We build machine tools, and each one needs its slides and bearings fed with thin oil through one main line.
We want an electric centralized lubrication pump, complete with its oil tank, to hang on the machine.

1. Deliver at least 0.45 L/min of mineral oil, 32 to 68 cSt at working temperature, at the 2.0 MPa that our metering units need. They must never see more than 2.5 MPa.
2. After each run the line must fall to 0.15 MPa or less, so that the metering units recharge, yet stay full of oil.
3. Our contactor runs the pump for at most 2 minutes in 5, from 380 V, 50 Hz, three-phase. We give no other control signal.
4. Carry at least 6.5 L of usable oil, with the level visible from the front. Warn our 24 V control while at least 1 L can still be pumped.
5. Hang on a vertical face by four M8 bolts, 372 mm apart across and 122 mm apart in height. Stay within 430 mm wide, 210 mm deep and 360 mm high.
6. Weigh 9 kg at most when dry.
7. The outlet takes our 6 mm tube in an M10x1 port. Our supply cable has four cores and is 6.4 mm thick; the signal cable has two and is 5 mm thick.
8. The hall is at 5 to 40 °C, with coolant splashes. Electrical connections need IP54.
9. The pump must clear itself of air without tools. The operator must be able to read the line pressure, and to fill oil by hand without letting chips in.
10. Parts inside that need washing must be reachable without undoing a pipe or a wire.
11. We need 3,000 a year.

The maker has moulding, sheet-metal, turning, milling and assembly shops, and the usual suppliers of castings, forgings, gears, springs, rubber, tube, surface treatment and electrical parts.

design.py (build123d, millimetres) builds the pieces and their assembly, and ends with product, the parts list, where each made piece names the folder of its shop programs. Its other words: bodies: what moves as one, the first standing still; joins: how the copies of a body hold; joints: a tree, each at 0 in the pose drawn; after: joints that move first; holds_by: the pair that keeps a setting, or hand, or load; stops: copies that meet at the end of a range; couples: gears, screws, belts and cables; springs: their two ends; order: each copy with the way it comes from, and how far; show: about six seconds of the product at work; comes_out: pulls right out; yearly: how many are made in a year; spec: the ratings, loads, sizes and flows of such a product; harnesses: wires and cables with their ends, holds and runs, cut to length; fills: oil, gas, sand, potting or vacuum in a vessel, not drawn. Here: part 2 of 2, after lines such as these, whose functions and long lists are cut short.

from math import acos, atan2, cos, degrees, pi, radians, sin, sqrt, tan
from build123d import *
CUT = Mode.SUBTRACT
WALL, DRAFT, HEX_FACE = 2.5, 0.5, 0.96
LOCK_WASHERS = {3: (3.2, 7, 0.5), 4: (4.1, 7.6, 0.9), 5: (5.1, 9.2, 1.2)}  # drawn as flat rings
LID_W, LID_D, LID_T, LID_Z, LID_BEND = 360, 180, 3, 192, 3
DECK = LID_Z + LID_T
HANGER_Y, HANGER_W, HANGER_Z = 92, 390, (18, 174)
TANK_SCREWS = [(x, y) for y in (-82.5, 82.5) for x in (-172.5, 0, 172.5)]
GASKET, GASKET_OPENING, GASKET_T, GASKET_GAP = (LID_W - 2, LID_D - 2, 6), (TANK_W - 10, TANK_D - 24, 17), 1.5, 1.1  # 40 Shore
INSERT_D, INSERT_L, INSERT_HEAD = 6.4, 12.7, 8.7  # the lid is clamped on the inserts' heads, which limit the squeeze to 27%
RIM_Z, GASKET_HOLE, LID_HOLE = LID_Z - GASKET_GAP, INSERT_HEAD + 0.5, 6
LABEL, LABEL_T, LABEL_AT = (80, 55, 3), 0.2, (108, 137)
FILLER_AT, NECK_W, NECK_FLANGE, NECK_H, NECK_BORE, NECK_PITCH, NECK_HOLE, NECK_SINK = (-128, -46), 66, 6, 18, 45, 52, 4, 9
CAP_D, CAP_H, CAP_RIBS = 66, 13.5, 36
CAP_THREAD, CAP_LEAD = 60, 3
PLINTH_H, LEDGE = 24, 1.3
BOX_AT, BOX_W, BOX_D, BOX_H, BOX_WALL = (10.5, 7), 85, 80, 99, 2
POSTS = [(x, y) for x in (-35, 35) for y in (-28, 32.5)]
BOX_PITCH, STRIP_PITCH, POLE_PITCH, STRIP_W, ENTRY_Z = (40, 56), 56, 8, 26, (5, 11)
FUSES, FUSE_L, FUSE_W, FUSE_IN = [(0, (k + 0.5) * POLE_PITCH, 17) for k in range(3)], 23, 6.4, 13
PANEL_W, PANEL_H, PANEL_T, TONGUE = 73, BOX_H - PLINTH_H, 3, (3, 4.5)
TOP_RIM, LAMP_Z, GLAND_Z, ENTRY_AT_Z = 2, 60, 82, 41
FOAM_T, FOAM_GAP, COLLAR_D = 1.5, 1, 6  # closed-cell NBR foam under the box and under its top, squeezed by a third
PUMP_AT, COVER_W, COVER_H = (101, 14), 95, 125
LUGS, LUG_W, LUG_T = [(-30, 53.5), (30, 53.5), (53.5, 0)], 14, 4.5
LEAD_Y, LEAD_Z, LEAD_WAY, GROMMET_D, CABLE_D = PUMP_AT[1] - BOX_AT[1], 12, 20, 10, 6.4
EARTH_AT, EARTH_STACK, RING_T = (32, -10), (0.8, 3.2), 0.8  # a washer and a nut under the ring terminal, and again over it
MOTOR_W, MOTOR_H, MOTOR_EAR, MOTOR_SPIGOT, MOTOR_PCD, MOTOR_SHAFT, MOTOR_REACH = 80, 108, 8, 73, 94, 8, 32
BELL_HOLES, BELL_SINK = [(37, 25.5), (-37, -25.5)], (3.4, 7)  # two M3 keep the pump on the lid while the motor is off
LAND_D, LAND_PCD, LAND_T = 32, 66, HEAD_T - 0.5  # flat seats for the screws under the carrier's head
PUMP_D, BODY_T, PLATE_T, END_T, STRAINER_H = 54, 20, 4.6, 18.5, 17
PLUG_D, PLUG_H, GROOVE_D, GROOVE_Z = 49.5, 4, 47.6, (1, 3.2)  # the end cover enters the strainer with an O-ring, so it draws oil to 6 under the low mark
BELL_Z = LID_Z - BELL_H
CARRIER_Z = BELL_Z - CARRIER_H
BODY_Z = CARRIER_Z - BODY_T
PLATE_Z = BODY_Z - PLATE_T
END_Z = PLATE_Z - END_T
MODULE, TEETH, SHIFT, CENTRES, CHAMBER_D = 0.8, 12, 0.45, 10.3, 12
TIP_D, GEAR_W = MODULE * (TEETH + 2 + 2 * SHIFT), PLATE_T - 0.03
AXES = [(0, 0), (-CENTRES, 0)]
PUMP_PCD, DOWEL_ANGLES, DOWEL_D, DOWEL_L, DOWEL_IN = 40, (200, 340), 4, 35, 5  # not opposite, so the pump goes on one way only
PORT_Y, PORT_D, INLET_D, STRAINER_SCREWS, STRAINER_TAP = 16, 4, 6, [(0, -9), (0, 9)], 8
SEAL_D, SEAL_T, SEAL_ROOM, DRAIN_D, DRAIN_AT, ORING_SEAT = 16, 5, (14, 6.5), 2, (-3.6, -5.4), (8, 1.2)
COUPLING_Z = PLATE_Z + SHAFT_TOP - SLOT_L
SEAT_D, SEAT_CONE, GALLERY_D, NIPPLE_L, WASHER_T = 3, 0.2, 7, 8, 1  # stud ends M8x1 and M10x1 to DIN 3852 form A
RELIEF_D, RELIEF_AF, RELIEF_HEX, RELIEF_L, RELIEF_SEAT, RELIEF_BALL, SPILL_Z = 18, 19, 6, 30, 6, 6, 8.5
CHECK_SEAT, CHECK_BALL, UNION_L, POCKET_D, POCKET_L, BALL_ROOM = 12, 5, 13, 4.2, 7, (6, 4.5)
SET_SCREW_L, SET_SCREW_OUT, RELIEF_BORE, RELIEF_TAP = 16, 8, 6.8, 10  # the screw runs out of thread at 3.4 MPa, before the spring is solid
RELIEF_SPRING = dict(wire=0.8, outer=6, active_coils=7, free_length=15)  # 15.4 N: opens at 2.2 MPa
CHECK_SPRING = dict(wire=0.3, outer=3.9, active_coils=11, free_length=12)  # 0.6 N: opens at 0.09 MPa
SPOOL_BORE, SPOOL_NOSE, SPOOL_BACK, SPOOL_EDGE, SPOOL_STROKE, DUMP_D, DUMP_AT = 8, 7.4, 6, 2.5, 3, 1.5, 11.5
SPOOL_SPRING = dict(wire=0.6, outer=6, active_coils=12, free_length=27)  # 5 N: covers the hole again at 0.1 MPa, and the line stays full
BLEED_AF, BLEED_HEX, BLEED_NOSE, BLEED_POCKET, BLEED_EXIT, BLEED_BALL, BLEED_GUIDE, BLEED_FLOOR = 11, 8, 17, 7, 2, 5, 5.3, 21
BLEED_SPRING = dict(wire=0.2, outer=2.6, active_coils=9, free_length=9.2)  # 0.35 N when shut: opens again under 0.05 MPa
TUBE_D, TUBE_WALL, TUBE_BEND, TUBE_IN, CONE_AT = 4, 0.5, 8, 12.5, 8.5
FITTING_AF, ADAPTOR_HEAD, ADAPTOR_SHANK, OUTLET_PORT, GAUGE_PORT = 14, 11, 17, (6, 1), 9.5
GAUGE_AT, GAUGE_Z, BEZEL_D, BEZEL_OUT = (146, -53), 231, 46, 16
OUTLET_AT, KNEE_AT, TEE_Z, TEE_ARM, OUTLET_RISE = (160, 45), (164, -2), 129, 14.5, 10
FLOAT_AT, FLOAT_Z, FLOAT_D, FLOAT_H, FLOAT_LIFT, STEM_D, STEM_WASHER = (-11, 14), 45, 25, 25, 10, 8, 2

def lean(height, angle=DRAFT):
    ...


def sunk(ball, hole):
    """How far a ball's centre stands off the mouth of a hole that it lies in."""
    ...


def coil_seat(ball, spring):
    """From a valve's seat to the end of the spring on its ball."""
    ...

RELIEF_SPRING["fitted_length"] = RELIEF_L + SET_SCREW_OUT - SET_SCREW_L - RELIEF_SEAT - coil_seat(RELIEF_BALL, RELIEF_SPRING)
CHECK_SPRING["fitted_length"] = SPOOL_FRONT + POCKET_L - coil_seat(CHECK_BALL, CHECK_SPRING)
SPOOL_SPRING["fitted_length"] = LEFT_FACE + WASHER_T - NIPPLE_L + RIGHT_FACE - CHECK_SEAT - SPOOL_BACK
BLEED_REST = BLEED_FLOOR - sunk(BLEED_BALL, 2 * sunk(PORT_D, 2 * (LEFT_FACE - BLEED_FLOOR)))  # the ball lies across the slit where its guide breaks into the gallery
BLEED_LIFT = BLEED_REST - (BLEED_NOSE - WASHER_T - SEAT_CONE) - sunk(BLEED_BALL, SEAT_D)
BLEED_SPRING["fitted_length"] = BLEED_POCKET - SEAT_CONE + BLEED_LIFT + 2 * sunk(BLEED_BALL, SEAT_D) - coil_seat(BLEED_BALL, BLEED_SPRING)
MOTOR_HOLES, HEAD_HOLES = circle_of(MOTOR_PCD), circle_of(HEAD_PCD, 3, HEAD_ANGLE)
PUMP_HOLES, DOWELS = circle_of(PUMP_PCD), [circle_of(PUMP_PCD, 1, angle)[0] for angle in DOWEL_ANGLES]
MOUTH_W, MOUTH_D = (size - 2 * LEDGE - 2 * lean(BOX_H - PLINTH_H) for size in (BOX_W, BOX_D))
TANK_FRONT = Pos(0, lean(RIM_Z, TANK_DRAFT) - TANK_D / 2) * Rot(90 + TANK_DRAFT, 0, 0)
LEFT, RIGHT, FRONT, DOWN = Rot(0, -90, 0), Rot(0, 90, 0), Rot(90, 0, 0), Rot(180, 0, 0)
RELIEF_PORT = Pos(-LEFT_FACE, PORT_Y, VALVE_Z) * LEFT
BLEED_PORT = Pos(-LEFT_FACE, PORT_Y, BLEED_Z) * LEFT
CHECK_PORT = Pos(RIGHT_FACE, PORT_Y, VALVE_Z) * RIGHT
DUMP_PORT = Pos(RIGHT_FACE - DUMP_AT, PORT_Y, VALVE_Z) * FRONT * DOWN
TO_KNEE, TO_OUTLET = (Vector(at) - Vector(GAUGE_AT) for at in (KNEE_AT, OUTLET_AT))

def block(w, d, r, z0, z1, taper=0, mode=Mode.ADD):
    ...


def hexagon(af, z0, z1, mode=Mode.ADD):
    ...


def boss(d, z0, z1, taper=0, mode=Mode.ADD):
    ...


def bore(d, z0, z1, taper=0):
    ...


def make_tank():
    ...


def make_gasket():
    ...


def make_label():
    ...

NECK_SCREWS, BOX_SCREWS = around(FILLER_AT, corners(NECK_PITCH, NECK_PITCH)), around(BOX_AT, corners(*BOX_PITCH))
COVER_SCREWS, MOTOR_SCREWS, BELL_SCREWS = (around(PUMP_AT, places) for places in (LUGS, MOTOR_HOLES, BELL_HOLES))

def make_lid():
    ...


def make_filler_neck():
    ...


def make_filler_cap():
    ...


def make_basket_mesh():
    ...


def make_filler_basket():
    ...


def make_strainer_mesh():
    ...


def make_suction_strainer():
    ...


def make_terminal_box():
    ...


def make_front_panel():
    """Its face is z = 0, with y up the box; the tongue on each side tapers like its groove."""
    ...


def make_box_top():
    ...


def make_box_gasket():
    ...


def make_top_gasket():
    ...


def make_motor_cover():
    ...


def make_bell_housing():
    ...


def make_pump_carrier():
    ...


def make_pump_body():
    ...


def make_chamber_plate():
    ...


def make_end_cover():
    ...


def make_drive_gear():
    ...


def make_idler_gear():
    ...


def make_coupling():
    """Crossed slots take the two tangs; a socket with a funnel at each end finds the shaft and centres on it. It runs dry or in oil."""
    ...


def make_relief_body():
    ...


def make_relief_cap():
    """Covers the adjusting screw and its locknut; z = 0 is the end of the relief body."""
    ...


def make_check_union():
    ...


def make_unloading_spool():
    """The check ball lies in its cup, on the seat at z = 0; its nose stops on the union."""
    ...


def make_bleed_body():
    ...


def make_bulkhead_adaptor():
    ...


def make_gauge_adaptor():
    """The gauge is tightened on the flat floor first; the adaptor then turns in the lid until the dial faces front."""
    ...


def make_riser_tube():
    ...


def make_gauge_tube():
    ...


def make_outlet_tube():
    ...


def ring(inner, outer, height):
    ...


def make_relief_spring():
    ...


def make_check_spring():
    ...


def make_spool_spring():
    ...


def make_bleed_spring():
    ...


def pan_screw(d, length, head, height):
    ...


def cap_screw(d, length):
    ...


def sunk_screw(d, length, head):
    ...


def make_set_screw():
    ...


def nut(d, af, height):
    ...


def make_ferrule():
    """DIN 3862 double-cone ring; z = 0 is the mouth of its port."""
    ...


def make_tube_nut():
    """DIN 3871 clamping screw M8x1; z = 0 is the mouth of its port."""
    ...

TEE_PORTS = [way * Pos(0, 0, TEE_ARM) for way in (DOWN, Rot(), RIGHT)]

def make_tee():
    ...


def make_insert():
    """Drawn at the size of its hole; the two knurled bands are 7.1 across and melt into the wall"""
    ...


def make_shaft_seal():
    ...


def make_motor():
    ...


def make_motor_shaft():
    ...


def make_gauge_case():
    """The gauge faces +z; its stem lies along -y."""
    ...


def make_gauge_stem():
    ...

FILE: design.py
def make_gauge_dial():
    with BuildPart() as dial:
        add(ring(1.56, BEZEL_D - 8, 1))
        for count, length in ((21, 2), (5, 5)):
            with PolarLocations(18 - length / 2, count, -45, 270, endpoint=True):
                block(length, 0.6, 0, 1, 0.7, mode=CUT)
    return dial.part


def make_gauge_pointer():
    with BuildPart() as pointer:
        with BuildSketch(Plane.XY.offset(2)):
            Polygon((-10, -1.6), (16, -0.3), (16, 0.3), (-10, 1.6), align=None)
            Circle(2.4)
        extrude(amount=0.5)
        boss(1.5, 0.05, 2)
    return pointer.part


def make_float_stem():
    """Hangs from the lid's underside at z = 0."""
    with BuildPart() as stem:
        low = FLOAT_Z - LID_Z
        high = low + FLOAT_H + FLOAT_LIFT
        boss(10, -STEM_WASHER, 10)  # M10x1
        hexagon(FITTING_AF, -STEM_WASHER, -STEM_WASHER - 5)
        boss(STEM_D, 0, low - 3)
        boss(STEM_D + 3, low - 1.5, low)
        boss(STEM_D + 3, high, high + 1.5)
    return stem.part


def make_float():
    with BuildPart() as part:
        boss(FLOAT_D, 0, FLOAT_H)
        fillet(part.edges().filter_by(GeomType.CIRCLE), 3)
        Hole(STEM_D / 2 + 0.25)
    return part.part


def make_lamp():
    with BuildPart() as lamp:
        boss(13, 0, 2)
        boss(10.5, 2, 7)
        fillet(lamp.edges().group_by(Axis.Z)[-1], 4)
        boss(10, 0, -12)  # M10x1
        boss(8, -12, -20)
    return lamp.part


def make_gland():
    with BuildPart() as gland:
        boss(21.2, 5.5, 25)
        fillet(gland.edges().group_by(Axis.Z)[-1], 5)
        hexagon(19.5, 5.5, 25, Mode.INTERSECT)
        boss(15.2, 3.5, 5.5)
        hexagon(19, 0, 3.5)
        boss(16, 0, -8)  # M16x1.5
        Hole(CABLE_D / 2)
    return gland.part


def make_signal_gland():
    with BuildPart() as gland:
        boss(29, 0, 6.5)
        fillet(gland.edges().group_by(Axis.Z)[-1], 3)
        boss(20, 0, -9)  # M20x1.5
        Hole(5 / 2)
    return gland.part


def make_grommet():
    with BuildPart() as grommet:
        boss(GROMMET_D, -WALL, 0)
        with Locations((0, 0, 0), (0, 0, -WALL - 1.5)):
            boss(GROMMET_D + 3, 0, 1.5)
        Hole(CABLE_D / 2)
    return grommet.part


def make_terminal_strip():
    """Six poles: one entry each for the host at -x, two for the unit at +x; over each of the three rear poles a fuse lies across in two clips."""
    with BuildPart() as strip:
        block(STRIP_W, 6 * POLE_PITCH, 1, 0, 16)
        block(10, STRIP_PITCH + 7, 2, 0, 3)
        with GridLocations(0, STRIP_PITCH, 1, 2):
            Hole(3.2 / 2)
        with Locations(FUSES[1]):
            block(STRIP_W, 3 * POLE_PITCH, 1, -1, FUSE_IN)
        with GridLocations(STRIP_W / 2, POLE_PITCH, 2, 6):
            bore(4.5, 17, 14)
        with Locations(*FUSES):
            block(FUSE_L + 0.1, FUSE_W + 0.1, 0.5, 0, FUSE_IN, mode=CUT)
    return strip.part


def make_fuse_carrier():
    """Pulls the three fuses out together."""
    with BuildPart() as carrier:
        with Locations(*FUSES):
            block(FUSE_L, FUSE_W, 0.5, 0, FUSE_IN)
        with Locations(FUSES[1]):
            block(STRIP_W, 3 * POLE_PITCH, 1, FUSE_IN, FUSE_IN + 2)
            block(3, 2 * POLE_PITCH, 1, FUSE_IN, FUSE_IN + 12)
    return carrier.part


# Places
PUMP, BOX, FILLER = Pos(*PUMP_AT), Pos(*BOX_AT, DECK), Pos(*FILLER_AT, DECK)
CARRIER, GEARS, STRAINER = (PUMP * Pos(0, 0, z) for z in (CARRIER_Z, PLATE_Z + (PLATE_T - GEAR_W) / 2, END_Z + PLUG_H - STRAINER_H))
RELIEF, UNION, BLEED = (CARRIER * port * Pos(0, 0, WASHER_T) for port in (RELIEF_PORT, CHECK_PORT, BLEED_PORT))
RELIEF_ON, CHECK_ON, BLEED_ON = RELIEF * Pos(0, 0, RELIEF_SEAT), CARRIER * CHECK_PORT * Pos(0, 0, -CHECK_SEAT), CARRIER * BLEED_PORT * Pos(0, 0, -BLEED_REST)
RELIEF_COIL, CHECK_COIL = RELIEF_ON * Pos(0, 0, coil_seat(RELIEF_BALL, RELIEF_SPRING)), CHECK_ON * Pos(0, 0, coil_seat(CHECK_BALL, CHECK_SPRING))
SPOOL_COIL, BLEED_COIL = CHECK_ON * Pos(0, 0, -SPOOL_BACK) * DOWN, BLEED * Pos(0, 0, BLEED_POCKET - BLEED_NOSE - BLEED_SPRING["fitted_length"])
ADAPTORS = [Pos(*at, DECK) for at in (GAUGE_AT, OUTLET_AT)]
TEE = Pos(*GAUGE_AT, TEE_Z) * Rot(0, 0, degrees(atan2(TO_KNEE.Y, TO_KNEE.X)))
TUBE_PORTS = [*(TEE * port for port in TEE_PORTS), UNION * Pos(0, 0, UNION_L), *(at * Pos(0, 0, -ADAPTOR_SHANK) * DOWN for at in ADAPTORS)]
GAUGE = Pos(*GAUGE_AT, GAUGE_Z) * FRONT
DIAL = GAUGE * Pos(0, 0, BEZEL_OUT - 7)
PANEL = BOX * Pos(0, LEDGE + 0.5 - BOX_D / 2, PLINTH_H) * FRONT
LAMP, STRIP = PANEL * Pos(0, LAMP_Z - PLINTH_H), BOX * Pos(0, 0, PLINTH_H)
GLAND, ENTRY = (BOX * Pos(-MOUTH_W / 2 - lean(BOX_H - z), 0, z) * Rot(0, DRAFT - 90, 0) for z in (GLAND_Z, ENTRY_AT_Z))
GROMMET = BOX * Pos(BOX_W / 2 - lean(LEAD_Z), LEAD_Y, LEAD_Z) * RIGHT
MOTOR_SEATS = [Pos(*at, DECK + MOTOR_EAR) for at in MOTOR_SCREWS]
CARRIER_SEATS = [PUMP * Pos(*at, BELL_Z - LAND_T) * DOWN for at in HEAD_HOLES]
EARTH_SEATS = [Pos(*EARTH_AT, DECK + z) for z in (0, sum(EARTH_STACK) + RING_T)]
PUMP_SEATS = [PUMP * Pos(*at, END_Z) * DOWN for at in PUMP_HOLES]
STRAINER_SEATS = [STRAINER * Pos(*at) * DOWN for at in STRAINER_SCREWS]
BOX_SEATS, COVER_SEATS = ([Pos(*at, DECK + LUG_T) for at in places] for places in (BOX_SCREWS, COVER_SCREWS))


def back_nut(z, af):
    """Where a gland's nut meets the inside of the box's wall."""
    return Pos(0, 0, -BOX_WALL - 2 * lean(BOX_H - z + af / 2)) * DOWN


if __name__ == "__main__":
    tank_screw, washer, small_screw = pan_screw(5, 16, 9.5, 3.7), ring(5.3, 10, 1), pan_screw(3, 8, 5.6, 2.4)
    lock = {d: ring(*sizes) for d, sizes in LOCK_WASHERS.items()}
    on_lock = {d: Pos(0, 0, sizes[2]) for d, sizes in LOCK_WASHERS.items()}
    insert, ferrule, tube_nut, thin_nut = make_insert(), make_ferrule(), make_tube_nut(), nut(10, 16, 5)
    assembly = Compound(children=[
        Location() * make_tank(),  # Tank-1
        *[Pos(*at, RIM_Z) * insert for at in TANK_SCREWS],  # Insert
        TANK_FRONT * Pos(*LABEL_AT) * make_label(),  # Label-1
        Pos(0, 0, LID_Z - (GASKET_GAP + GASKET_T) / 2) * make_gasket(),  # Gasket-1
        Pos(0, 0, LID_Z) * make_lid(),  # Lid-1
        *[Pos(*at, DECK) * washer for at in TANK_SCREWS],  # Washer
        *[Pos(*at, DECK + 1) * tank_screw for at in TANK_SCREWS],  # Tank screw
        FILLER * make_filler_neck(),  # Filler neck-1
        *[Pos(*at, DECK + NECK_FLANGE - (NECK_SINK - 6.7) / 2) * sunk_screw(3, 8, 6.7) for at in NECK_SCREWS],  # Neck screw
        FILLER * Pos(0, 0, NECK_FLANGE) * make_filler_basket(),  # Filler basket-1
        FILLER * Pos(0, 0, NECK_FLANGE) * make_basket_mesh(),  # Basket mesh-1
        FILLER * Pos(0, 0, NECK_H + WALL - CAP_H) * make_filler_cap(),  # Filler cap-1
        PUMP * Pos(0, 0, DECK) * make_motor(),  # Motor-1
        PUMP * Pos(0, 0, DECK) * Rot(0, 0, 90) * make_motor_shaft(),  # Motor shaft-1
        *[at * lock[5] for at in MOTOR_SEATS],  # Motor washer
        *[at * on_lock[5] * cap_screw(5, 20) for at in MOTOR_SEATS],  # Motor screw
        PUMP * Pos(0, 0, BELL_Z) * make_bell_housing(),  # Bell housing-1
        *[Pos(*at, DECK - (BELL_SINK[1] - 6.7) / 2) * sunk_screw(3, 10, 6.7) for at in BELL_SCREWS],  # Bell screw
        CARRIER * make_pump_carrier(),  # Pump carrier-1
        *[at * lock[5] for at in CARRIER_SEATS],  # Carrier washer
        *[at * on_lock[5] * cap_screw(5, 20) for at in CARRIER_SEATS],  # Carrier screw
        PUMP * Pos(0, 0, COUPLING_Z) * make_coupling(),  # Coupling-1
        PUMP * Pos(0, 0, BODY_Z) * make_pump_body(),  # Pump body-1
        PUMP * Pos(0, 0, PLATE_Z) * make_chamber_plate(),  # Chamber plate-1
        PUMP * Pos(0, 0, END_Z) * make_end_cover(),  # End cover-1
        GEARS * make_drive_gear(),  # Drive gear-1
        GEARS * Pos(*AXES[1]) * Rot(0, 0, 180 / TEETH) * make_idler_gear(),  # Idler gear-1
        CARRIER * Pos(0, 0, -SEAL_T) * make_shaft_seal(),  # Shaft seal-1
        CARRIER * Pos(0, PORT_Y, ORING_SEAT[1] / 2) * Torus(3.25, 0.75),  # Port O-ring-1
        *[PUMP * Pos(*at, PLATE_Z - DOWEL_IN) * Cylinder(DOWEL_D / 2, DOWEL_L, align=(Align.CENTER, Align.CENTER, Align.MIN)) for at in DOWELS],  # Dowel
        *[at * lock[4] for at in PUMP_SEATS],  # Pump washer
        *[at * on_lock[4] * cap_screw(4, 55) for at in PUMP_SEATS],  # Pump screw
        PUMP * Pos(0, 0, END_Z + sum(GROOVE_Z) / 2) * Torus(24.25, 0.75),  # Strainer O-ring-1
        STRAINER * make_suction_strainer(),  # Suction strainer-1
        STRAINER * make_strainer_mesh(),  # Strainer mesh-1
        *[at * lock[3] for at in STRAINER_SEATS],  # Strainer washer
        *[at * on_lock[3] * pan_screw(3, 20, 5.6, 2.4) for at in STRAINER_SEATS],  # Strainer screw
        *[CARRIER * port * ring(10.2, 14, WASHER_T) for port in (RELIEF_PORT, CHECK_PORT)],  # Sealing washer
        RELIEF * make_relief_body(),  # Relief body-1
        RELIEF_ON * Pos(0, 0, sunk(RELIEF_BALL, SEAT_D)) * Sphere(RELIEF_BALL / 2),  # Relief ball-1
        RELIEF_COIL * make_relief_spring(),  # Relief spring-1
        RELIEF * Pos(0, 0, RELIEF_L + SET_SCREW_OUT) * make_set_screw(),  # Adjusting screw-1
        RELIEF * Pos(0, 0, RELIEF_L) * nut(8, 13, 4),  # Locknut-1
        RELIEF * Pos(0, 0, RELIEF_L) * make_relief_cap(),  # Relief cap-1
        CARRIER * BLEED_PORT * ring(8.2, 11.5, WASHER_T),  # Bleed washer-1
        BLEED * make_bleed_body(),  # Bleed body-1
        BLEED_ON * Sphere(BLEED_BALL / 2),  # Bleed ball-1
        BLEED_COIL * make_bleed_spring(),  # Bleed spring-1
        CHECK_ON * make_unloading_spool(),  # Unloading spool-1
        SPOOL_COIL * make_spool_spring(),  # Spool spring-1
        UNION * make_check_union(),  # Check union-1
        CHECK_ON * Pos(0, 0, sunk(CHECK_BALL, SEAT_D)) * Sphere(CHECK_BALL / 2),  # Check ball-1
        CHECK_COIL * make_check_spring(),  # Check spring-1
        TEE * make_tee(),  # Tee-1
        Pos(TEE.position) * make_riser_tube(),  # Riser tube-1
        TEE * make_gauge_tube(),  # Gauge tube-1
        Pos(TEE.position) * make_outlet_tube(),  # Outlet tube-1
        *[port * ferrule for port in TUBE_PORTS],  # Ferrule
        *[port * tube_nut for port in TUBE_PORTS],  # Tube nut
        ADAPTORS[0] * make_gauge_adaptor(),  # Gauge adaptor-1
        ADAPTORS[1] * make_bulkhead_adaptor(),  # Bulkhead adaptor-1
        *[at * Pos(0, 0, -LID_T) * DOWN * Rot(0, 0, 30) * nut(12, 18, 6) for at in ADAPTORS],  # Bulkhead nut
        ADAPTORS[0] * Pos(0, 0, ADAPTOR_HEAD - GAUGE_PORT) * ring(5, 8.8, WASHER_T),  # Gauge washer-1
        GAUGE * make_gauge_case(),  # Gauge case-1
        GAUGE * make_gauge_stem(),  # Gauge stem-1
        DIAL * make_gauge_dial(),  # Gauge dial-1
        DIAL * Rot(0, 0, 225) * make_gauge_pointer(),  # Gauge pointer-1
        DIAL * Pos(0, 0, 5) * Cylinder(BEZEL_D / 2 - 4, 1),  # Gauge window-1
        Pos(*FLOAT_AT, LID_Z) * make_float_stem(),  # Float stem-1
        Pos(*FLOAT_AT, LID_Z - STEM_WASHER) * ring(10.5, 20, STEM_WASHER),  # Stem washer-1
        Pos(*FLOAT_AT, FLOAT_Z) * make_float(),  # Float-1
        Pos(*FLOAT_AT, DECK) * thin_nut,  # Thin nut-1
        BOX * Pos(0, 0, (FOAM_GAP - FOAM_T) / 2) * make_box_gasket(),  # Box gasket-1
        BOX * make_terminal_box(),  # Terminal box-1
        GROMMET * make_grommet(),  # Grommet-1
        *[at * lock[3] for at in BOX_SEATS],  # Box washer
        *[at * on_lock[3] * small_screw for at in BOX_SEATS],  # Box screw
        STRIP * make_terminal_strip(),  # Terminal strip-1
        STRIP * make_fuse_carrier(),  # Fuse carrier-1
        *[STRIP * Pos(0, y / 2, 3) * pan_screw(2.9, 13, 5.5, 2.4) for y in (-STRIP_PITCH, STRIP_PITCH)],  # Strip screw
        Pos(*EARTH_AT, LID_Z) * DOWN * pan_screw(4, 16, 8, 3.1),  # Earth screw-1
        *[at * ring(4.3, 8, EARTH_STACK[0]) for at in EARTH_SEATS],  # Earth washer
        *[at * Pos(0, 0, EARTH_STACK[0]) * nut(4, 7, EARTH_STACK[1]) for at in EARTH_SEATS],  # Earth nut
        GLAND * make_gland(),  # Cable gland-1
        GLAND * back_nut(GLAND_Z, 22) * nut(16, 22, 5),  # Gland nut-1
        ENTRY * make_signal_gland(),  # Signal gland-1
        ENTRY * back_nut(ENTRY_AT_Z, 26) * nut(20, 26, 5),  # Signal gland nut-1
        PANEL * make_front_panel(),  # Front panel-1
        LAMP * make_lamp(),  # Lamp-1
        LAMP * Pos(0, 0, -PANEL_T) * DOWN * thin_nut,  # Thin nut-2
        BOX * Pos(0, 0, BOX_H + (FOAM_GAP - FOAM_T) / 2) * make_top_gasket(),  # Top gasket-1
        BOX * Pos(0, 0, BOX_H + FOAM_GAP) * make_box_top(),  # Box top-1
        *[BOX * Pos(*at, BOX_H + FOAM_GAP + WALL) * sunk_screw(3.5, 13, 7) for at in POSTS],  # Top screw
        PUMP * Pos(0, 0, DECK) * make_motor_cover(),  # Motor cover-1
        *[at * lock[3] for at in COVER_SEATS],  # Cover washer
        *[at * on_lock[3] * small_screw for at in COVER_SEATS],  # Cover screw
    ])


def made(material, finish, *names, **more):
    return {name: {"folder": name.lower().replace(" ", "_"), "material": material, "finish": finish, **more} for name in names}


def bought(name, finish, material, *threads, **more):
    return {"bought": name, "finish": finish, "material": material, "threads": list(threads), **more}


def spot(place, x=0, y=0, z=0):
    return list((place * Pos(x, y, z)).position)


def thread(male, d, pitch, z0, z1, place=Location()):
    return {"male": male, "d": d, "pitch": pitch, "from": spot(place, z=z0), "to": spot(place, z=z1)}


def copies(name, count):
    return [f"{name}-{k + 1}" for k in range(count)]


def put(way, travel, *names):
    return {"put": list(names), "from": list(way), "travel": travel}


def group(name, first, *steps):
    return {"group": name, "steps": [{"put": [first]}, *steps]}


def screwed(way, travel, name, count):
    return [put(way, travel, *copies(f"{name} {part}", count)) for part in ("washer", "screw")]


def axis_of(place):
    return list(Vector(spot(place, z=1)) - place.position)


def dressed(name, k):
    """A tube with a nut and a ferrule on each end."""
    ends = [put(axis_of(TUBE_PORTS[n] * DOWN), 25, f"{piece}-{n + 1}") for n in (k, k + 3) for piece in ("Tube nut", "Ferrule")]
    return group(name.lower(), f"{name}-1", *ends)


def poles(side, row, first, count):
    """Entries of the terminal strip, from pole first on: level, level, PE, U, V, W."""
    y = (first + (count - 1) / 2 - 3.5) * POLE_PITCH
    return {"on": "Terminal strip-1", "by": "ferrule", "at": spot(STRIP, side * STRIP_W / 2, y, ENTRY_Z[row]), "out": [side, 0, 0], "row": Y, "pitch": POLE_PITCH}


def leads(copy, place, row):
    return {"on": copy, "by": "lead", "at": spot(place), "out": axis_of(place), "row": row, "pitch": 2.5}


def wires(nets):
    return [[net, f"a.{k + 1}", f"b.{k + 1}", size, amps] for k, (net, size, amps) in enumerate(nets)]


def harness(name, after, a, b, nets, *way):
    return {"name": name, "after": after, "ends": {"a": a, "b": b}, "runs": [["a", CUT_LENGTHS[name], *way, "b"]], "wires": wires(nets)}


def cable(name, after, kind, source, bared, end, nets, run, *way, **holds):
    """A jacketed cable from its source to where it is stripped; its cores go on to the terminals."""
    cores = [[net, str(k + 1), str(k + 1), size.split()[-1], amps] for k, (net, size, amps) in enumerate(nets)]
    return {"name": name, "after": after, "ends": {"source": source, "a": {"by": "strip", "at": spot(bared), "along": axis_of(bared * DOWN)}, "b": end}, "holds": holds,
            "runs": [["source", *run, "a", CUT_LENGTHS[name], *way, "b"]], "cables": [{"kind": kind, "from": "source", "to": "a", "cores": cores}], "wires": wires(nets)}


def host_cable(name, kind, gland, place, mouth, end, nets):
    """A cable of the host machine, from the mouth of its gland to the terminals."""
    inward = axis_of(place * DOWN)
    return cable(name, "Gland nut-1", kind, {"by": "open", "at": spot(place, z=mouth), "out": inward}, place * Pos(0, 0, -9), end, nets, [mouth / 2, "grip", mouth / 2 + 9],
                 grip={"by": gland, "at": spot(place, z=mouth / 2), "along": inward})


def sprung(name, body, other, place, spring):
    return {"copy": f"{name} spring-1", "from": [body, spot(place)], "to": [other, spot(place, z=spring["fitted_length"])]}


CUT_LENGTHS = {"Motor leads": 36, "Earth bond": 52, "Level leads": 75, "Lamp leads": 68, "Supply": 70, "Level signal": 32}
POWER = [(net, f"0.75 mm2 {colour}", 0.3) for net, colour in (("PE", "green-yellow"), ("U", "brown"), ("V", "black"), ("W", "grey"))]
LEVEL = [("+24V", "0.5 mm2 blue", 0.1), ("LOW_OIL", "0.5 mm2 white", 0.1)]
X, Y, Z, NX, NY, NZ = [1, 0, 0], [0, 1, 0], [0, 0, 1], [-1, 0, 0], [0, -1, 0], [0, 0, -1]
GREY, BLUE_GREY = "#a2a4ab plastic", "#8b96a5 plastic"
MOTOR = "three-phase induction motor 380 V 90 W S3 40% 2700 rpm, IP54, 80 mm square flange, tang shaft, with cable and thermal protector"
METER = "pressure gauge 40 mm, 0 to 4 MPa, M10x1 below"
SWITCH = "reed float switch 24 V 0.2 A, stem 150, M10x1"
TERMINALS = "fused terminal strip 6-way 450 V, with three pull-out fuses 5x20 T1A 500 V"
NIPPLE = thread(True, 10, 1, -2, -NIPPLE_L)
RELIEF_THREADS = [NIPPLE, thread(False, 8, 1.25, RELIEF_L, RELIEF_L - RELIEF_TAP)]
DELIVERY, OUTLET, PRIMED = spot(PUMP, 0, PORT_Y, BODY_Z + 2), spot(ADAPTORS[1], z=ADAPTOR_HEAD - 2), {"bleed": BLEED_LIFT}

product = {
    "name": "Electric centralized lubrication pump, 9 L",
    "yearly": 3000,
    "pieces": {
        **made("PC", "clear", "Tank"),
        **made("PET", "#dcae0c plastic", "Label"),
        **made("rubber NBR", "black rubber", "Gasket"),
        **made("foam", "black rubber", "Box gasket", "Top gasket"),
        **made("mild steel S235", "black paint", "Lid"),
        **made("ABS V0", GREY, "Terminal box", "Front panel", "Box top", "Motor cover"),
        **made("PA6", "white plastic", "Suction strainer"),
        **made("PA6", "#b9b7ae plastic", "Filler basket"),
        **made("aluminium A380", "aluminium", "Bell housing"),
        **made("aluminium A356", "aluminium", "Pump carrier"),
        **made("cast iron", "cast iron", "Pump body", "Chamber plate", "End cover"),
        **made("case-hardening steel 16MnCr5", "steel", "Drive gear", "Idler gear"),
        **made("acetal (POM)", "black plastic", "Coupling"),
        **made("free-cutting steel 11SMnPb30", "steel", "Unloading spool", "Relief cap"),
        **made("free-cutting steel 11SMnPb30", "blackened steel", "Relief body", threads=RELIEF_THREADS),
        **made("brass C360", "brass", "Check union", "Bleed body", "Bulkhead adaptor", "Gauge adaptor"),
        **made("copper", "copper", "Riser tube", "Gauge tube", "Outlet tube"),
        **made("spring steel", "steel", "Relief spring", "Check spring", "Spool spring", "Bleed spring"),
        **made("PA6", BLUE_GREY, "Filler neck", threads=[thread(True, CAP_THREAD, CAP_LEAD, NECK_FLANGE, NECK_H)]),
        **made("PP", BLUE_GREY, "Filler cap", threads=[thread(False, CAP_THREAD, CAP_LEAD, 0, CAP_H - WALL)]),
        "Insert": bought("headed heat-set insert M5, knurl 7.1 x 12.7, for a 6.4 hole", "brass", "brass", thread(False, 5, 0.8, GASKET_GAP, -INSERT_L)),
        "Washer": {"bought": "ISO7089 M5", "finish": "brass"},
        "Tank screw": {"bought": "ISO7045 M5x16", "finish": "brass"},
        "Neck screw": {"bought": "ISO10642 M3x8"},
        "Bell screw": {"bought": "ISO10642 M3x10"},
        "Motor screw": {"bought": "ISO4762 M5x20"},
        "Carrier screw": {"bought": "ISO4762 M5x20", "finish": "blackened steel"},
        "Pump screw": {"bought": "ISO4762 M4x55"},
        "Strainer screw": {"bought": "ISO7045 M3x20"},
        "Box screw": {"bought": "ISO7045 M3x8"},
        "Cover screw": {"bought": "ISO7045 M3x8"},
        "Earth screw": {"bought": "ISO7045 M4x16"},
        "Earth nut": {"bought": "ISO4032 M4"},
        **{f"{name} washer": {"bought": "DIN137 M3"} for name in ("Strainer", "Box", "Cover")},
        **{f"{name} washer": bought(f"spring washer DIN 127 B{d}", "blackened steel", "spring steel") for name, d in (("Motor", 5), ("Carrier", 5), ("Pump", 4))},
        "Strip screw": {"bought": "TAPPING 2.9x13"},
        "Adjusting screw": {"bought": "ISO4026 M8x16", "finish": "blackened steel"},
        "Locknut": {"bought": "ISO4035 M8"},
        "Thin nut": {"bought": "ISO4035 M10x1"},
        "Bulkhead nut": {"bought": "ISO4035 M12x1"},
        "Dowel": {"bought": "ISO2338 4x35"},
        "Relief ball": {"bought": "BALL 6"},
        "Check ball": {"bought": "BALL 5"},
        "Bleed ball": {"bought": "BALL 5"},
        "Stem washer": {"bought": "NYLON M10"},
        "Strainer O-ring": {"bought": "ORING 47x1.5", "material": "rubber NBR"},
        "Port O-ring": {"bought": "ORING 5x1.5", "material": "rubber NBR"},
        "Cable gland": {"bought": "GLAND M16", "finish": "#74777e plastic"},
        "Top screw": bought("countersunk screw for plastics 3.5x13", "zinc steel", "steel", thread(True, 3.5, -1.5, -1.8, -13)),
        "Earth washer": bought("serrated washer DIN 6798 A4.3", "zinc steel", "steel"),
        "Gland nut": bought("gland locknut M16x1.5", GREY, "PA6", thread(False, 16, 1.5, 0, 5)),
        "Signal gland": bought("membrane cable gland M20x1.5", "black plastic", "PA6", thread(True, 20, 1.5, 0, -9)),
        "Signal gland nut": bought("gland locknut M20x1.5", "black plastic", "PA6", thread(False, 20, 1.5, 0, 5)),
        "Shaft seal": bought("radial lip seal 6x16x5 NBR", "black rubber", "rubber NBR"),
        "Sealing washer": bought("copper sealing washer DIN 7603 10x14x1", "copper", "copper"),
        "Gauge washer": bought("copper gauge sealing washer 5x8.8x1", "copper", "copper"),
        "Ferrule": bought("double-cone ferrule DIN 3862 for 4 mm tube", "brass", "brass"),
        "Tube nut": bought("tube nut DIN 3871 M8x1", "brass", "brass", thread(True, 8, 1, 1.5, 2 - CONE_AT)),
        "Tee": bought("tee fitting for 4 mm tube, M8x1", "brass", "brass", *(thread(False, 8, 1, 0, 1.5 - CONE_AT, port) for port in TEE_PORTS)),
        "Bleed washer": bought("copper sealing washer DIN 7603 8x11.5x1", "copper", "copper"),
        "Grommet": bought("cable grommet 6.4 for a 10 hole in a 2.5 wall", "black rubber", "rubber NBR"),
        "Basket mesh": bought("stainless filter mesh sleeve, 40 mesh", "stainless steel", "stainless steel 304", grams=3),
        "Strainer mesh": bought("stainless filter mesh disc, 100 mesh", "stainless steel", "stainless steel 304", grams=1),
        "Motor": bought(MOTOR, "aluminium", "aluminium", grams=2100),
        "Motor shaft": bought(MOTOR, "steel", "steel", grams=30),
        "Gauge case": bought(METER, "stainless steel", "stainless steel 304", grams=45),
        "Gauge stem": bought(METER, "brass", "brass", thread(True, 10, 1, 0, 7, FRONT * Pos(0, 0, GAUGE_Z - DECK - ADAPTOR_HEAD))),
        "Gauge dial": bought(METER, "white paint", "aluminium"),
        "Gauge pointer": bought(METER, "black paint", "aluminium"),
        "Gauge window": bought(METER, "clear", "PC"),
        "Float stem": bought(SWITCH, "stainless steel", "stainless steel 304", thread(True, 10, 1, 0, 10), grams=35),
        "Float": bought(SWITCH, "#d2ac68 plastic", "PP", grams=6),
        "Lamp": bought("green LED indicator lamp 380 V 1 W with leads, M10x1", "#0a8f55 plastic", "PC", thread(True, 10, 1, 0, -12)),
        "Terminal strip": bought(TERMINALS, "white plastic", "PA6", grams=30),
        "Fuse carrier": bought(TERMINALS, "black plastic", "PA6", grams=2),
    },
    "bodies": {
        "frame": ["Tank-1"],
        "rotor": ["Motor shaft-1", "Coupling-1", "Drive gear-1"],
        "idler": ["Idler gear-1"],
        "cap": ["Filler cap-1"],
        "float": ["Float-1"],
        "pointer": ["Gauge pointer-1"],
        "check ball": ["Check ball-1"],
        "relief ball": ["Relief ball-1"],
        "bleed ball": ["Bleed ball-1"],
        "spool": ["Unloading spool-1"],
        "fuses": ["Fuse carrier-1"],
    },
    "joins": [
        *[[name, "Tank-1", "press"] for name in copies("Insert", 6)],  # knurled and set hot
        *[[name, "Pump body-1", "press"] for name in copies("Dowel", 2)],  # m6 in H7 is a tap fit; the cover's blind holes keep them in
        ["Shaft seal-1", "Pump body-1", "press"],  # its rubber jacket is 0.2 oversize and the carrier shuts it in
        *[[name, f"{pipe} tube-1", "crimp"] for name, pipe in zip(copies("Ferrule", 6), 2 * ["Riser", "Gauge", "Outlet"])],  # they bite when the nuts are tightened
        ["Label-1", "Tank-1", "glue"],
        ["Front panel-1", "Terminal box-1", "glue"],  # a bead of ABS cement along its foot and both tongues
        ["Relief cap-1", "Relief body-1", "glue"],  # retaining compound, so the setting stays as the maker left it
        ["Filler basket-1", "Filler neck-1", "rests"],
        ["Filler basket-1", "Basket mesh-1", "overmould"],
        ["Suction strainer-1", "Strainer mesh-1", "overmould"],
    ],
    "joints": [
        {"name": "motor", "type": "hinge", "on": "frame", "moves": "rotor", "at": spot(GEARS), "axis": Z},
        {"name": "idler", "type": "hinge", "on": "frame", "moves": "idler", "at": spot(GEARS, *AXES[1]), "axis": Z},
        {"name": "cap", "type": "screw", "on": "frame", "moves": "cap", "at": spot(FILLER), "axis": Z, "pitch": CAP_LEAD, "range": [0, 1440], "comes_out": True},
        {"name": "float", "type": "slide", "on": "frame", "moves": "float", "at": [*FLOAT_AT, FLOAT_Z], "axis": Z, "range": [0, FLOAT_LIFT], "holds_by": "load"},
        {"name": "pointer", "type": "hinge", "on": "frame", "moves": "pointer", "at": spot(DIAL), "axis": Y, "range": [0, 270], "holds_by": "load"},
        {"name": "unload", "type": "slide", "on": "frame", "moves": "spool", "at": spot(CHECK_ON), "axis": NX, "range": [0, SPOOL_STROKE], "holds_by": "load"},
        # the flow ends each ball's lift within 1 mm; the springs would let them go further
        {"name": "check", "type": "slide", "on": "spool", "moves": "check ball", "at": spot(CHECK_ON), "axis": X, "range": [0, 1], "holds_by": "load"},
        {"name": "relief", "type": "slide", "on": "frame", "moves": "relief ball", "at": spot(RELIEF_ON), "axis": NX, "range": [0, 1], "holds_by": "load"},
        {"name": "bleed", "type": "slide", "on": "frame", "moves": "bleed ball", "at": spot(BLEED_ON), "axis": NX, "range": [0, BLEED_LIFT], "holds_by": "load"},
        {"name": "fuses", "type": "slide", "on": "frame", "moves": "fuses", "at": spot(STRIP, *FUSES[1]), "axis": Z, "range": [0, FUSE_IN - 1], "comes_out": True},
    ],
    "stops": [
        {"joint": "float", "at": 0, "between": ["Float-1", "Float stem-1"]},
        {"joint": "float", "at": FLOAT_LIFT, "between": ["Float-1", "Float stem-1"]},
        {"joint": "cap", "at": 0, "between": ["Filler cap-1", "Filler neck-1"]},
        {"joint": "check", "at": 0, "between": ["Check ball-1", "Unloading spool-1"]},
        {"joint": "unload", "at": 0, "between": ["Unloading spool-1", "Check union-1"]},
        {"joint": "unload", "at": SPOOL_STROKE, "between": ["Unloading spool-1", "Pump carrier-1"]},
        {"joint": "relief", "at": 0, "between": ["Relief ball-1", "Relief body-1"]},
        {"joint": "bleed", "at": 0, "between": ["Bleed ball-1", "Pump carrier-1"]},
        {"joint": "bleed", "at": BLEED_LIFT, "between": ["Bleed ball-1", "Bleed body-1"]},
    ],
    "couples": [{"follows": "idler", "drive": "motor", "ratio": -1, "between": ["Idler gear-1", "Drive gear-1"]}],
    "springs": [
        sprung("Relief", "relief ball", "frame", RELIEF_COIL, RELIEF_SPRING), sprung("Check", "check ball", "frame", CHECK_COIL, CHECK_SPRING),
        sprung("Spool", "spool", "frame", SPOOL_COIL, SPOOL_SPRING), sprung("Bleed", "bleed ball", "frame", BLEED_COIL, BLEED_SPRING),
    ],
    "order": [
        dressed("Riser tube", 0), dressed("Gauge tube", 1), dressed("Outlet tube", 2),
        group("pipework", "Tee-1", put(NZ, 20, "@riser tube"), put(Z, 20, "@gauge tube"), put(axis_of(TUBE_PORTS[2]), 20, "@outlet tube")),
        group("gear pump", "Pump body-1",
              put(NZ, 40, *copies("Dowel", 2)), put(NZ, 45, "Drive gear-1"), put(NZ, 25, "Idler gear-1"),
              put(NZ, 20, "Chamber plate-1"), put(NZ, 20, "End cover-1"), put(Z, 25, "Shaft seal-1"), put(NZ, 5, "Strainer O-ring-1")),
        # each mesh is laid in the mould and its frame is shot round it
        group("strainer", "Strainer mesh-1", put(NZ, 20, "Suction strainer-1")),
        group("basket", "Basket mesh-1", put(NZ, 50, "Filler basket-1")),
        *(group(f"carrier screw {k}", f"Carrier screw-{k}", put(Z, 25, f"Carrier washer-{k}")) for k in (1, 2, 3)),
        group("pump", "Pump carrier-1",
              put(Z, 10, "Bell housing-1"), *({"put": [f"@carrier screw {k}"], "path": [[0, 0, -22], [x, y, 0]]} for k, (x, y) in enumerate(HEAD_HOLES, 1)),
              put(NZ, 5, "Port O-ring-1"), put(NZ, 25, "@gear pump"), *screwed(NZ, 60, "Pump", 4),
              put(NZ, 10, "@strainer"), *screwed(NZ, 25, "Strainer", 2),
              put(NX, 25, "Bleed ball-1"), put(NX, 25, "Bleed spring-1"), put(NX, 10, "Bleed washer-1"), put(NX, 20, "Bleed body-1"),
              put(NX, 10, "Sealing washer-1"), put(NX, 15, "Relief body-1"), put(NX, 30, "Relief ball-1"), put(NX, 30, "Relief spring-1"),
              put(NX, 15, "Adjusting screw-1"), put(NX, 15, "Locknut-1"), put(X, 45, "Spool spring-1"), put(X, 25, "Unloading spool-1"),
              put(X, 25, "Check ball-1"), put(X, 25, "Check spring-1"), put(X, 15, "Sealing washer-2"), put(X, 20, "Check union-1"),
              put(X, 20, "@pipework"), put(Z, 115, "Coupling-1")),  # the tube nuts stay loose until the pump hangs on the lid
        group("panel", "Front panel-1", put(NY, 25, "Lamp-1"), put(Y, 25, "Thin nut-2")),
        group("box", "Terminal box-1", put(X, 10, "Grommet-1")),
        group("gauge", "Gauge adaptor-1", put(Z, 15, "Gauge washer-1"), put(Z, 15, "Gauge case-1", "Gauge stem-1", "Gauge dial-1", "Gauge pointer-1", "Gauge window-1")),
        group("head", "Lid-1",
              put(Z, 20, "@gauge"), put(Z, 20, "Bulkhead adaptor-1"), put(NZ, 20, *copies("Bulkhead nut", 2)), put(NZ, 30, "@pump"), put(Z, 15, *copies("Bell screw", 2)),
              put(Z, 40, "Motor-1", "Motor shaft-1"), *screwed(Z, 25, "Motor", 4),
              put(NZ, 5, "Stem washer-1"), put(NZ, 15, "Float stem-1", "Float-1"), put(Z, 15, "Thin nut-1"),
              put(Z, 10, "Filler neck-1"), put(Z, 15, *copies("Neck screw", 4)),
              put(NZ, 20, "Earth screw-1"), *(put(Z, 15, f"Earth {part}-{k}") for k in (1, 2) for part in ("washer", "nut")),
              put(Z, 5, "Box gasket-1"), put(Z, 30, "@box"), *screwed(Z, 110, "Box", 4),
              put(Z, 85, "Terminal strip-1", "Fuse carrier-1"), put(Z, 90, *copies("Strip screw", 2)),
              put(axis_of(ENTRY), 15, "Signal gland-1"), put(axis_of(ENTRY * DOWN), 8, "Signal gland nut-1"),
              put(axis_of(GLAND), 15, "Cable gland-1"), put(axis_of(GLAND * DOWN), 8, "Gland nut-1"),
              put(Z, 80, "@panel"), put(Z, 5, "Top gasket-1"), put(Z, 10, "Box top-1"), put(Z, 15, *copies("Top screw", 4)),
              put(Z, 120, "Motor cover-1"), *screwed(Z, 10, "Cover", 3),
              put(NX, 20, "Relief cap-1")),  # after the run in oil, when the valve is set
        {"put": ["Tank-1"]}, put(Z, 15, *copies("Insert", 6)), put(NY, 5, "Label-1"), put(Z, 5, "Gasket-1"),         {"put": ["@head"], "path": [[0, 0, 0.7], [0, 18, 0.7], [0, 0, 190]]},  # the hooks pass behind the tank's lugs, then slide under them
        put(Z, 5, *copies("Washer", 6)), put(Z, 20, *copies("Tank screw", 6)),
        put(Z, 65, "@basket"), put(Z, 15, "Filler cap-1"),
    ],
    "show": [
        {"move": {"cap": 1440}, "seconds": 1},
        {"move": {"float": FLOAT_LIFT}, "seconds": 0.7},
        {"move": {"cap": 0}, "seconds": 1},
        {"light": True, "seconds": 0.3},
        {"move": {"motor": 360, "bleed": BLEED_LIFT}, "seconds": 0.5, "steady": True},
        {"move": {"motor": 1080, "check": 1, "pointer": 135}, "seconds": 1, "steady": True},
        {"move": {"motor": 1800, "relief": 1, "pointer": 150}, "seconds": 1, "steady": True},
        {"move": {"relief": 0, "check": 0, "bleed": 0, "unload": SPOOL_STROKE}, "seconds": 0.3},
        {"move": {"pointer": 7, "unload": 1}, "seconds": 0.7},
    ],
    "harnesses": [
        cable("Motor leads", "Strip screw-1", "4x0.75 cable", leads("Motor-1", PUMP * Pos(1 - MOTOR_W / 2, 0, DECK + LEAD_Z) * LEFT, Y), GROMMET * Pos(0, 0, -5),
              poles(1, 0, 3, 4), POWER, [14.1]),
        harness("Earth bond", "Earth nut-1", {"on": "Earth screw-1", "by": "ring M4", "at": spot(EARTH_SEATS[1], z=-RING_T), "out": Y, "row": Z},
                {**poles(1, 1, 3, 1), "after": "Strip screw-1"}, POWER[:1], spot(BOX, 29, 0, 25)),
        harness("Level leads", "Strip screw-1", leads("Float stem-1", Pos(*FLOAT_AT, LID_Z + 10), Y), poles(1, 0, 1, 2), LEVEL,
                spot(BOX, -5, -3, 15), spot(BOX, 24, -15, 15)),
        harness("Lamp leads", "@panel", leads("Lamp-1", LAMP * Pos(0, 0, -20) * DOWN, X), poles(1, 1, 4, 2), [(net, "0.5 mm2 red", 0.01) for net in "UV"],
                spot(BOX, 22, -10, 54)),
        # both cables come from the host's cabinet and are wired on site
        host_cable("Supply", "4x0.75 cable", "Cable gland-1", GLAND, 25, poles(-1, 0, 3, 4), POWER),
        host_cable("Level signal", "2x0.5 cable", "Signal gland-1", ENTRY, 6.5, poles(-1, 0, 1, 2), LEVEL),
    ],

    "spec": {
        "size": [HANGER_W, LID_D / 2 + HANGER_Y + LID_T, DECK + COVER_H], "volts": 380, "watts": 90,
        "mates": [["Bulkhead adaptor-1", "M10x1"]],
        "loads": [{"in": name, "bar": 20} for name in ("Pump carrier-1", "Chamber plate-1", "Riser tube-1")] + [{"joint": "motor", "newton_metres": 0.32}],
        "flows": [  # suction, delivery, relief, bleed, unloading
            {"of": "mineral oil", "bar": 0, "in": spot(PUMP, 0, -PORT_Y, END_Z + 1), "out": spot(GEARS, *DRAIN_AT, GEAR_W / 2)},
            {"of": "mineral oil", "bar": 20, "in": DELIVERY, "out": OUTLET, "open": {**PRIMED, "check": 1}, "shut": {**PRIMED, "check": 0}},
            {"of": "mineral oil", "bar": 22, "in": DELIVERY, "out": spot(RELIEF, 1 - RELIEF_D / 2, 0, SPILL_Z), "open": {**PRIMED, "relief": 1}, "shut": {**PRIMED, "relief": 0}},
            {"of": "mineral oil", "bar": 20, "in": DELIVERY, "out": spot(BLEED, z=BLEED_HEX - 1), "open": {"bleed": 0}, "shut": PRIMED},
            {"of": "mineral oil", "bar": 20, "in": OUTLET, "out": spot(CARRIER * DUMP_PORT, z=7), "open": {"unload": SPOOL_STROKE}, "shut": {"unload": 0}},
        ],
    },
    "fills": [{"in": "Tank-1", "of": "mineral oil", "litres": 9}],
}
